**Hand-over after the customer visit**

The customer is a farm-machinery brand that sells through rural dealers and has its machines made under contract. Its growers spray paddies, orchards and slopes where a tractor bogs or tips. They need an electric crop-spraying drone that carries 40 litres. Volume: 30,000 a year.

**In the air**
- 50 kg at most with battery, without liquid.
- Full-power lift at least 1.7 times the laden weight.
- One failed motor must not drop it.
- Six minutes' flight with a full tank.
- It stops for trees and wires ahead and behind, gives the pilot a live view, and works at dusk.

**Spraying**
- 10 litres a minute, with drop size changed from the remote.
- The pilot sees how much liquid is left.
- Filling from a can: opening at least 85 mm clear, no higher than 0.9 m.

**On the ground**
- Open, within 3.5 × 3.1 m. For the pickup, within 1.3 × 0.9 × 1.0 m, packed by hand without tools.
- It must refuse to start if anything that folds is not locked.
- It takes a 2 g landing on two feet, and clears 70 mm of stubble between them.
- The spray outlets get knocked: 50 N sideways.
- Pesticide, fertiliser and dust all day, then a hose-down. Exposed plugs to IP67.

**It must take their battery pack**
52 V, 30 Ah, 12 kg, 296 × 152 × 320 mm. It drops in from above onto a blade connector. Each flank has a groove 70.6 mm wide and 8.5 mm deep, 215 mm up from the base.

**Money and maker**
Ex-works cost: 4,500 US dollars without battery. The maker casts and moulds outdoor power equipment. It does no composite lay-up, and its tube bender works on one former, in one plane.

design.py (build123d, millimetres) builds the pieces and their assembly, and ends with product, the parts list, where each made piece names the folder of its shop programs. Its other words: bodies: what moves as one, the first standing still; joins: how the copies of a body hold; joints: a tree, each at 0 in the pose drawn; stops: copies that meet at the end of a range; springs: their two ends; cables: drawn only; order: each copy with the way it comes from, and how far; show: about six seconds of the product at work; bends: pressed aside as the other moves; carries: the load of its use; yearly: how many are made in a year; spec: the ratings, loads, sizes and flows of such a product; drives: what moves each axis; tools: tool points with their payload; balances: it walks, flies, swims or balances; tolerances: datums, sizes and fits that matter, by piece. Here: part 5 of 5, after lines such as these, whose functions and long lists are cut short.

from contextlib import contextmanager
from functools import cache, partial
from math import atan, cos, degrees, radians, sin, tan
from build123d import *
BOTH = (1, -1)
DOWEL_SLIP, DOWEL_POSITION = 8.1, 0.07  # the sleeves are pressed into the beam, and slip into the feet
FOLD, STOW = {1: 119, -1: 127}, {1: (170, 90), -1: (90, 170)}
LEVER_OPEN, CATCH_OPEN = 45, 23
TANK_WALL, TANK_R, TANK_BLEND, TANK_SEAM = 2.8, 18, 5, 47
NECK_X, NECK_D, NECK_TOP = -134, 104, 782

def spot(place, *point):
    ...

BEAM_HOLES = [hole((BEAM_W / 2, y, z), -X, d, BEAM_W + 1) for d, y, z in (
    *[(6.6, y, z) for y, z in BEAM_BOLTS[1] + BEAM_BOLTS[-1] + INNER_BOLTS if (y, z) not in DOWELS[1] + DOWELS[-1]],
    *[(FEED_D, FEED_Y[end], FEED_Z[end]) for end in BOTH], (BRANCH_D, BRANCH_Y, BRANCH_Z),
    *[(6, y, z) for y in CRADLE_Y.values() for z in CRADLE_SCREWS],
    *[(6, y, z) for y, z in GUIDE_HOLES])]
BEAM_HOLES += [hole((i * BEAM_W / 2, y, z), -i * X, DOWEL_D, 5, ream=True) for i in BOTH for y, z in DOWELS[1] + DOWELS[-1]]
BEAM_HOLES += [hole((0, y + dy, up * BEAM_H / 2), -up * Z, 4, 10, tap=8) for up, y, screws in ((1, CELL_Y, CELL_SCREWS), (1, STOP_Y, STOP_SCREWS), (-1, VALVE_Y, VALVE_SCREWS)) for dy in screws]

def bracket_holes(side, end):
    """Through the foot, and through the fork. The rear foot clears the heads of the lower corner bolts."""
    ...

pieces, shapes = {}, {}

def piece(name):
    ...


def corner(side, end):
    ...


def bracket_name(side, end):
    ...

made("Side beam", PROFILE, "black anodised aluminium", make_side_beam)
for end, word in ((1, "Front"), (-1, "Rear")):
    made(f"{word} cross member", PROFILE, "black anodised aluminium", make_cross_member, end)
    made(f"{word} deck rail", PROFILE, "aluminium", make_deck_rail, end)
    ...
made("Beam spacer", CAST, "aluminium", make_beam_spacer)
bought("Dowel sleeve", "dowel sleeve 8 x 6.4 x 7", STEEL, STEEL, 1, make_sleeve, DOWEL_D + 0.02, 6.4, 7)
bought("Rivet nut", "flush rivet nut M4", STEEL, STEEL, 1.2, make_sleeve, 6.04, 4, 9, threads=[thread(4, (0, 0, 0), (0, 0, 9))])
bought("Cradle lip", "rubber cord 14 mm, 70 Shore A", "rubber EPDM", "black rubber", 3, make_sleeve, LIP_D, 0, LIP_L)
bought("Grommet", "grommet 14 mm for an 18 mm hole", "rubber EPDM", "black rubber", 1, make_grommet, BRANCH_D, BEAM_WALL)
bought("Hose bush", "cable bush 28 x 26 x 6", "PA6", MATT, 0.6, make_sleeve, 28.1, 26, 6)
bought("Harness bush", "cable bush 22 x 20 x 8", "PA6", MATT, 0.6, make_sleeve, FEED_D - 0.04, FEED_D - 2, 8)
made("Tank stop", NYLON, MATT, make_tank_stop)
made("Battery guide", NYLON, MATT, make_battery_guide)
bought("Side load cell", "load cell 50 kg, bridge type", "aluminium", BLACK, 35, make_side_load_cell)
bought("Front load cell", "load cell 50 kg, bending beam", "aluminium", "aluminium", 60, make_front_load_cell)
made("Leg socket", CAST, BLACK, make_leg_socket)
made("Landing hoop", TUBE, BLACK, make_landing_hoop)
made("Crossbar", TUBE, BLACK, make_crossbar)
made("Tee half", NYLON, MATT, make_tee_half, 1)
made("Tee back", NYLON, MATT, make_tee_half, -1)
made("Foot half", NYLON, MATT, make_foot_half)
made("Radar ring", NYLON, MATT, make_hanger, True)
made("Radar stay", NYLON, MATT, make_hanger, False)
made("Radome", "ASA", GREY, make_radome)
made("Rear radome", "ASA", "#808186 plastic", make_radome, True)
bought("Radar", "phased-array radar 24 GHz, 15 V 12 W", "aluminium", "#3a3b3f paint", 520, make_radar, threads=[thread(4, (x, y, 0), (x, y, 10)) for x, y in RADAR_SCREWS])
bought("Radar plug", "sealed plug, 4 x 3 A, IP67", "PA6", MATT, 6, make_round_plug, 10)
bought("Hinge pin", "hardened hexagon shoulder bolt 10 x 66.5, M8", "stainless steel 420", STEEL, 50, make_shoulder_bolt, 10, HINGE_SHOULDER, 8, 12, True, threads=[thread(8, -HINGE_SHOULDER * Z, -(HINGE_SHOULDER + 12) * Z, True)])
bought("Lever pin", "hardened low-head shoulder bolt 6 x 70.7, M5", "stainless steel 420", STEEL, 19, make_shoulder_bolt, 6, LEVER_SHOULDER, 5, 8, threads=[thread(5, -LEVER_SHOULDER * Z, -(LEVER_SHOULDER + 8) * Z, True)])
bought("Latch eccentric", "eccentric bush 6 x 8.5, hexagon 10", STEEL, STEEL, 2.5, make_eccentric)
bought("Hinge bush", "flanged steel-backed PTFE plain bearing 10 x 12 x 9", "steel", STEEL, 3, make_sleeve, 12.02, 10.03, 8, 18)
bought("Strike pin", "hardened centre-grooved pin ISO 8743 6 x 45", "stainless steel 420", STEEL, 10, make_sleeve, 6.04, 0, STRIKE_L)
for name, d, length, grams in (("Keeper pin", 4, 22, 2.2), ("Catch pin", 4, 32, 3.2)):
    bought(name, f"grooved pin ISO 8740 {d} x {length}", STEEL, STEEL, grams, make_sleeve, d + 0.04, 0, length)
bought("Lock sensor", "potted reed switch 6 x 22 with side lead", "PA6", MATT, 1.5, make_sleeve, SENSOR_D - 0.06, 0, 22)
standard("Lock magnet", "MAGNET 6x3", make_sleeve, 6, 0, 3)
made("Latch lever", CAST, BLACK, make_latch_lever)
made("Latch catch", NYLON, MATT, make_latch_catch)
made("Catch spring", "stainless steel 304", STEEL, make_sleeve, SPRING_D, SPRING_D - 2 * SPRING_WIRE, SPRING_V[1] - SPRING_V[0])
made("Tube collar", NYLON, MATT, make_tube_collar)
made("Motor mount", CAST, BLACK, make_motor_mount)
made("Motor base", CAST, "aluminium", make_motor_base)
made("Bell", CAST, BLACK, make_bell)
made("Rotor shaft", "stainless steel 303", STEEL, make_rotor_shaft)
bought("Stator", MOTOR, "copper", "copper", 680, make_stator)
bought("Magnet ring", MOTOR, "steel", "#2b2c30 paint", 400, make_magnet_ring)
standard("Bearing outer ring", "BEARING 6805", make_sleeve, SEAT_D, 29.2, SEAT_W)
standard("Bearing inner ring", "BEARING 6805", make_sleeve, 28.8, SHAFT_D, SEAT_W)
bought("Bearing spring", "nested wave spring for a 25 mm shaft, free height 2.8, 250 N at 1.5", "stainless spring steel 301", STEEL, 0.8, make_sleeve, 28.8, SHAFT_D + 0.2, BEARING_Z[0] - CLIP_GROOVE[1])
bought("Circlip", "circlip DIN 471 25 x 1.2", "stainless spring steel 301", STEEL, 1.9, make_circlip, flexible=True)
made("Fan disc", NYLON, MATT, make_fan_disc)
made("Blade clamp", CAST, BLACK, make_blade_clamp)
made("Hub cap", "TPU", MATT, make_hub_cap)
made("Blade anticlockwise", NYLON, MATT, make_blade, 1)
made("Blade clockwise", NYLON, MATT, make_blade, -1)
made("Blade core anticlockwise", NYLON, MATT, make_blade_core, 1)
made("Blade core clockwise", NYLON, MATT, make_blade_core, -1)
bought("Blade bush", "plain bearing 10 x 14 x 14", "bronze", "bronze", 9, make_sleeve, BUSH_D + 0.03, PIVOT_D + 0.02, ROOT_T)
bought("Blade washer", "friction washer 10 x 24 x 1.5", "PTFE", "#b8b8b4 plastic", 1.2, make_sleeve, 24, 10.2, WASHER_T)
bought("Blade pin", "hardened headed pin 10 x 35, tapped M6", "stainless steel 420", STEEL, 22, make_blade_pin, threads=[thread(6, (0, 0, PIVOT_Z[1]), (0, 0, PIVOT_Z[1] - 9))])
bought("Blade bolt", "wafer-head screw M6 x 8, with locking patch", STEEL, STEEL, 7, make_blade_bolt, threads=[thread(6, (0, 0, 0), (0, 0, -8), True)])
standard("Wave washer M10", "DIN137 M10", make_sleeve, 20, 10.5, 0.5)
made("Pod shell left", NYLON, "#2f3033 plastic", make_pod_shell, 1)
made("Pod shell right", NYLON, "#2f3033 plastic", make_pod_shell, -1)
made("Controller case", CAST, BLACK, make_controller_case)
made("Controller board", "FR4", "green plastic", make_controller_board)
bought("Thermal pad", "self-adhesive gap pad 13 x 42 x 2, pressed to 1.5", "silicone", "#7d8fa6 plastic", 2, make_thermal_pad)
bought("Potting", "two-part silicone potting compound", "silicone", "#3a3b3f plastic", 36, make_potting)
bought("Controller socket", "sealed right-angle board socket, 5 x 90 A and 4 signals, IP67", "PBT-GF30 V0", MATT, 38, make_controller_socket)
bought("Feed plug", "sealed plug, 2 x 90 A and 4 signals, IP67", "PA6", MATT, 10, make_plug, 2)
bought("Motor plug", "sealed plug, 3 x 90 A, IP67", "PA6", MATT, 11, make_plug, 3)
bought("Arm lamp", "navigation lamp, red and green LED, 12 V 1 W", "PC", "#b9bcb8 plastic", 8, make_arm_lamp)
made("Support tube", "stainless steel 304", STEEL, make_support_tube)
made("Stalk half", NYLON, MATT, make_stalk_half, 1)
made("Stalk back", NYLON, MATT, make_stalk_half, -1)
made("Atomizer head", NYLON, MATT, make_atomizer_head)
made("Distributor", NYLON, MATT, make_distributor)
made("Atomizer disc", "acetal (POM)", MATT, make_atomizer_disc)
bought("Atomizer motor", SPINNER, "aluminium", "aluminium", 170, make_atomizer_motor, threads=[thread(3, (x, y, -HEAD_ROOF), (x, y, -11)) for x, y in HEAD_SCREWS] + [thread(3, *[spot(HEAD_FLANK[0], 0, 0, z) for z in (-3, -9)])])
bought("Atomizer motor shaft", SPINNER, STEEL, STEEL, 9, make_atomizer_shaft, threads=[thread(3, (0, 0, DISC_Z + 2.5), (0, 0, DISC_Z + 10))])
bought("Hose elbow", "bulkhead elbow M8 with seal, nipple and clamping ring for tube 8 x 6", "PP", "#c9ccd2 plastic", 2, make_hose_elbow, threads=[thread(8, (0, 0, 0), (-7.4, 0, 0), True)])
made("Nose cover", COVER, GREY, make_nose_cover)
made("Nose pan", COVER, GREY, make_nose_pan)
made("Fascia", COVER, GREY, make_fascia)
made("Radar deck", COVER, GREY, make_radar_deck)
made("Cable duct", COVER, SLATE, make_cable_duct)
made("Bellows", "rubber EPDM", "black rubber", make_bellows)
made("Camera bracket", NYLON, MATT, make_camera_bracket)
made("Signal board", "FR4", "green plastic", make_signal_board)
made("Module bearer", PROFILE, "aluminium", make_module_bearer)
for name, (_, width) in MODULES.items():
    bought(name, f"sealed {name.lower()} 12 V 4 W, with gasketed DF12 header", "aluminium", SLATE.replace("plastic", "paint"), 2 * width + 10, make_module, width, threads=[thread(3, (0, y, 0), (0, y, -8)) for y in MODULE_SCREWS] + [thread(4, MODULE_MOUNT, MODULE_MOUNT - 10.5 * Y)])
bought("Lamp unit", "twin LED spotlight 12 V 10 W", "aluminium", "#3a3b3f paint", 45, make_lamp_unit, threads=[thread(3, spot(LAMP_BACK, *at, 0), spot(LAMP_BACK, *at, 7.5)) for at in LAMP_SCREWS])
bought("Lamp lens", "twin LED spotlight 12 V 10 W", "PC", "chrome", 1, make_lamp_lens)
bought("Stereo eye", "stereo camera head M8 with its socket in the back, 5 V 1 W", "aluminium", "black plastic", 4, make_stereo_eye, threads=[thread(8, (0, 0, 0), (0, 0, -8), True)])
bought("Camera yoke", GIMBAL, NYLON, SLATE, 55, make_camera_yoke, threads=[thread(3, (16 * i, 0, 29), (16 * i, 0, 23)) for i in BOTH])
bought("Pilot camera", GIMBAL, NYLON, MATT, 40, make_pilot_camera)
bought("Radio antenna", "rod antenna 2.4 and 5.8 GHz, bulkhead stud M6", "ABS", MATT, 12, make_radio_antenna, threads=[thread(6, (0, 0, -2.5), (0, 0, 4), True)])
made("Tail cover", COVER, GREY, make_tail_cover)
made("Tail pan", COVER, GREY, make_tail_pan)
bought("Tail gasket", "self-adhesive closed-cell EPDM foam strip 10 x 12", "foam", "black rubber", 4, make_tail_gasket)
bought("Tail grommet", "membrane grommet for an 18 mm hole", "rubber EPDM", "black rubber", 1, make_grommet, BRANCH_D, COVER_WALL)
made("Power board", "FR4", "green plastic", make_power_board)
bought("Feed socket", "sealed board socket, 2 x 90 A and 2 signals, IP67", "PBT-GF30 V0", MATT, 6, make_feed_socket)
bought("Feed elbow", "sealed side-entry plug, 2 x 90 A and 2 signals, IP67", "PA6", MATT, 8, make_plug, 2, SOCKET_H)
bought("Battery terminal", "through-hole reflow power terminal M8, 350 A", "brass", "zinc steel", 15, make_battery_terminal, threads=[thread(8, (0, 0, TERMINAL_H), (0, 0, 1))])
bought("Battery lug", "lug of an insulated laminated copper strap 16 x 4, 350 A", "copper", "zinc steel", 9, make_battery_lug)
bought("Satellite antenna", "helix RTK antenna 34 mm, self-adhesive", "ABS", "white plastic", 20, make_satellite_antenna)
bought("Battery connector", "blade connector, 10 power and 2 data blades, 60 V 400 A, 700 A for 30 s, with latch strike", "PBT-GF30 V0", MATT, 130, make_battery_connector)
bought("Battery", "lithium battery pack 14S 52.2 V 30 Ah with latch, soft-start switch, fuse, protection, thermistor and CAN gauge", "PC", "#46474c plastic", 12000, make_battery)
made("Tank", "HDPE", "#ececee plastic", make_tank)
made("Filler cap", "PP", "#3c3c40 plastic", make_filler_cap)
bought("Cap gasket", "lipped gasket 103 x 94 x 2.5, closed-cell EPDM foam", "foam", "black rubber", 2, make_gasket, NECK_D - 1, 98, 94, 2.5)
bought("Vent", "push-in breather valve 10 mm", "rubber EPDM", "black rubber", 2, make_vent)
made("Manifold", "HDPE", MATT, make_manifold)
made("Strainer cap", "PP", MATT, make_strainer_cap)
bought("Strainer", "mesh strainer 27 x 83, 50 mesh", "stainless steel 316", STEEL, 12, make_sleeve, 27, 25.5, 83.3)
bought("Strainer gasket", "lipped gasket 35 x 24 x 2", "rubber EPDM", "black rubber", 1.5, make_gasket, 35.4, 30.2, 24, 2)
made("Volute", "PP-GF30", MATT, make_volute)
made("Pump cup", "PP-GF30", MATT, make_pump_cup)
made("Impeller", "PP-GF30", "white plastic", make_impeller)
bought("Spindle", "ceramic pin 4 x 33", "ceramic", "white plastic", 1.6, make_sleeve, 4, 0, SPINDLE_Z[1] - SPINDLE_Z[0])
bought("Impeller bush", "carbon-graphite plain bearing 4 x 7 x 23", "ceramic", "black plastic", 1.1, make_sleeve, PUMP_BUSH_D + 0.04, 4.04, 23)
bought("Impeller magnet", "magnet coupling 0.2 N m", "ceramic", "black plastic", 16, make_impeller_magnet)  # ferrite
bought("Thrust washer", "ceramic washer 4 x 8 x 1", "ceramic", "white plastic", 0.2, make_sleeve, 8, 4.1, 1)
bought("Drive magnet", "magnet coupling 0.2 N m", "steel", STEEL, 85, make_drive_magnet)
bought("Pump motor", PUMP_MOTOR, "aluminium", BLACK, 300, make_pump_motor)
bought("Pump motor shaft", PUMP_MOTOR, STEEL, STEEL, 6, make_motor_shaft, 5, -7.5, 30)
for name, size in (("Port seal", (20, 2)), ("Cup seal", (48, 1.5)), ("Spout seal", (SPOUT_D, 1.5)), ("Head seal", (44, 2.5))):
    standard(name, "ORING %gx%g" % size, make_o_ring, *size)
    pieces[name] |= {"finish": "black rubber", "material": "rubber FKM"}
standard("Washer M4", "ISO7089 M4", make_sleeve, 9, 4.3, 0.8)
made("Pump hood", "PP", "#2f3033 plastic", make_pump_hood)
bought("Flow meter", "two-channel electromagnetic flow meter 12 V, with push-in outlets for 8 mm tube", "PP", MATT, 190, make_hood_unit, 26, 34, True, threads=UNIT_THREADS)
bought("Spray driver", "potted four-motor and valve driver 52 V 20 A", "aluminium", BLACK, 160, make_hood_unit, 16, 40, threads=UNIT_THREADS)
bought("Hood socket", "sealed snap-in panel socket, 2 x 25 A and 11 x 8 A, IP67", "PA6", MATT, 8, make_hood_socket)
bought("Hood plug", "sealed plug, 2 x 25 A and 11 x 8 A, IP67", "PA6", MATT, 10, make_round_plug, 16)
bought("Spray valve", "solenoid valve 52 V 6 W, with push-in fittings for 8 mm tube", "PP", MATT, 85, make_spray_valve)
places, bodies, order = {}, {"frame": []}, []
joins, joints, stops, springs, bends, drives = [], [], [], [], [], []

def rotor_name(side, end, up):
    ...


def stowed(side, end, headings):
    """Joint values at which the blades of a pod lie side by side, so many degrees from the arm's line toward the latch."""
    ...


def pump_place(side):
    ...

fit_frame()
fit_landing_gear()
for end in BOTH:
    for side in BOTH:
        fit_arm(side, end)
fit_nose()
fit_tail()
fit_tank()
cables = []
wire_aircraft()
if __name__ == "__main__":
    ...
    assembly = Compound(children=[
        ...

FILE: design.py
        *[at * piece("Cap screw M4x65") for at in places["Cap screw M4x65"]],  # Cap screw M4x65
        *[at * piece("Cap screw M4x55") for at in places["Cap screw M4x55"]],  # Cap screw M4x55
        *[at * piece("Button screw M3x10") for at in places["Button screw M3x10"]],  # Button screw M3x10
        *[at * piece("Button screw M8x12") for at in places["Button screw M8x12"]],  # Button screw M8x12
        *[at * piece("Lock nut M4") for at in places["Lock nut M4"]],  # Lock nut M4
    ])

ROTORS = {rotor_name(side, end, up): side * end * up for end in BOTH for side in BOTH for up in BOTH}
SPRAYING = {"right pump": 1, "left pump": 1, "rear right atomizer": -1, "rear left atomizer": -1}  # the discs turn so that drag tightens their screws
STOWED = {name: value for end in BOTH for side in BOTH for name, value in stowed(side, end, STOW[end]).items()}
PARKED = {name: 2160 * hand + STOWED[name] for name, hand in ROTORS.items()}
BLADES_FOLDED = {name: value for name, value in STOWED.items() if name not in ROTORS}


def running(rotors, spray, camera):
    return {name: hand * rotors for name, hand in ROTORS.items()} | {name: hand * spray for name, hand in SPRAYING.items()} | {"camera tilt": camera}


def each(word, value, ends=BOTH):
    return {f"{corner(side, end)} {word}": value for end in ends for side in BOTH}


def dowel_seats(holes):
    return {"general": "ISO 2768-mK", "features": [{"at": h["at"] + h["along"], "d": h["d"], "size": "H7", "position": DOWEL_POSITION} for h in holes if h["ream"]]}


product = {
    "name": "Coaxial crop-spraying drone, 40 litres",
    "yearly": 30000,
    "pieces": pieces,
    "bodies": bodies,
    "joins": joins,
    "joints": joints,
    "stops": stops,
    "springs": springs,
    "bends": bends,
    "drives": drives,
    "cables": cables,
    "order": order,
    "tolerances": {"Side beam": dowel_seats(BEAM_HOLES)} | {bracket_name(side, end): dowel_seats(bracket_holes(side, end)[0]) for end in BOTH for side in BOTH},
    "tools": [{"on": "Tank-1", "at": [0, 80, 540], "payload_kg": 40}],
    "balances": True,
    "carries": [{"on": ["Tank-1"], "newtons": 400}],
    "show": [{"move": running(360, 0, 0), "seconds": 0.8}, {"move": running(1620, 2160, 80), "seconds": 2.6, "steady": True}, {"move": running(0, 2880, 0) | PARKED, "seconds": 1},
             {"move": BLADES_FOLDED | each("catch", CATCH_OPEN), "seconds": 0.6}, {"move": each("lever", LEVER_OPEN), "seconds": 0.3},
             *[{"move": each("arm", FOLD[end], [end]), "seconds": 0.9} for end in BOTH]],
    "spec": {"grams": 50000, "volts": 52, "size": [3150, 2800, 780],  # over the rotors' discs
             "loads": [{"on": f"Motor mount-{k}", "newtons": 440, "way": [0, 0, 1]} for k in (1, 3)],  # a rotor pair at full power
             "flows": [{"of": "water", "bar": 0.1, "in": [NECK_X, TANK_SEAM, NECK_TOP - 6], "out": spot(pump_place(side), 0, 42, 10), "bore": 4} for side in BOTH]},
}
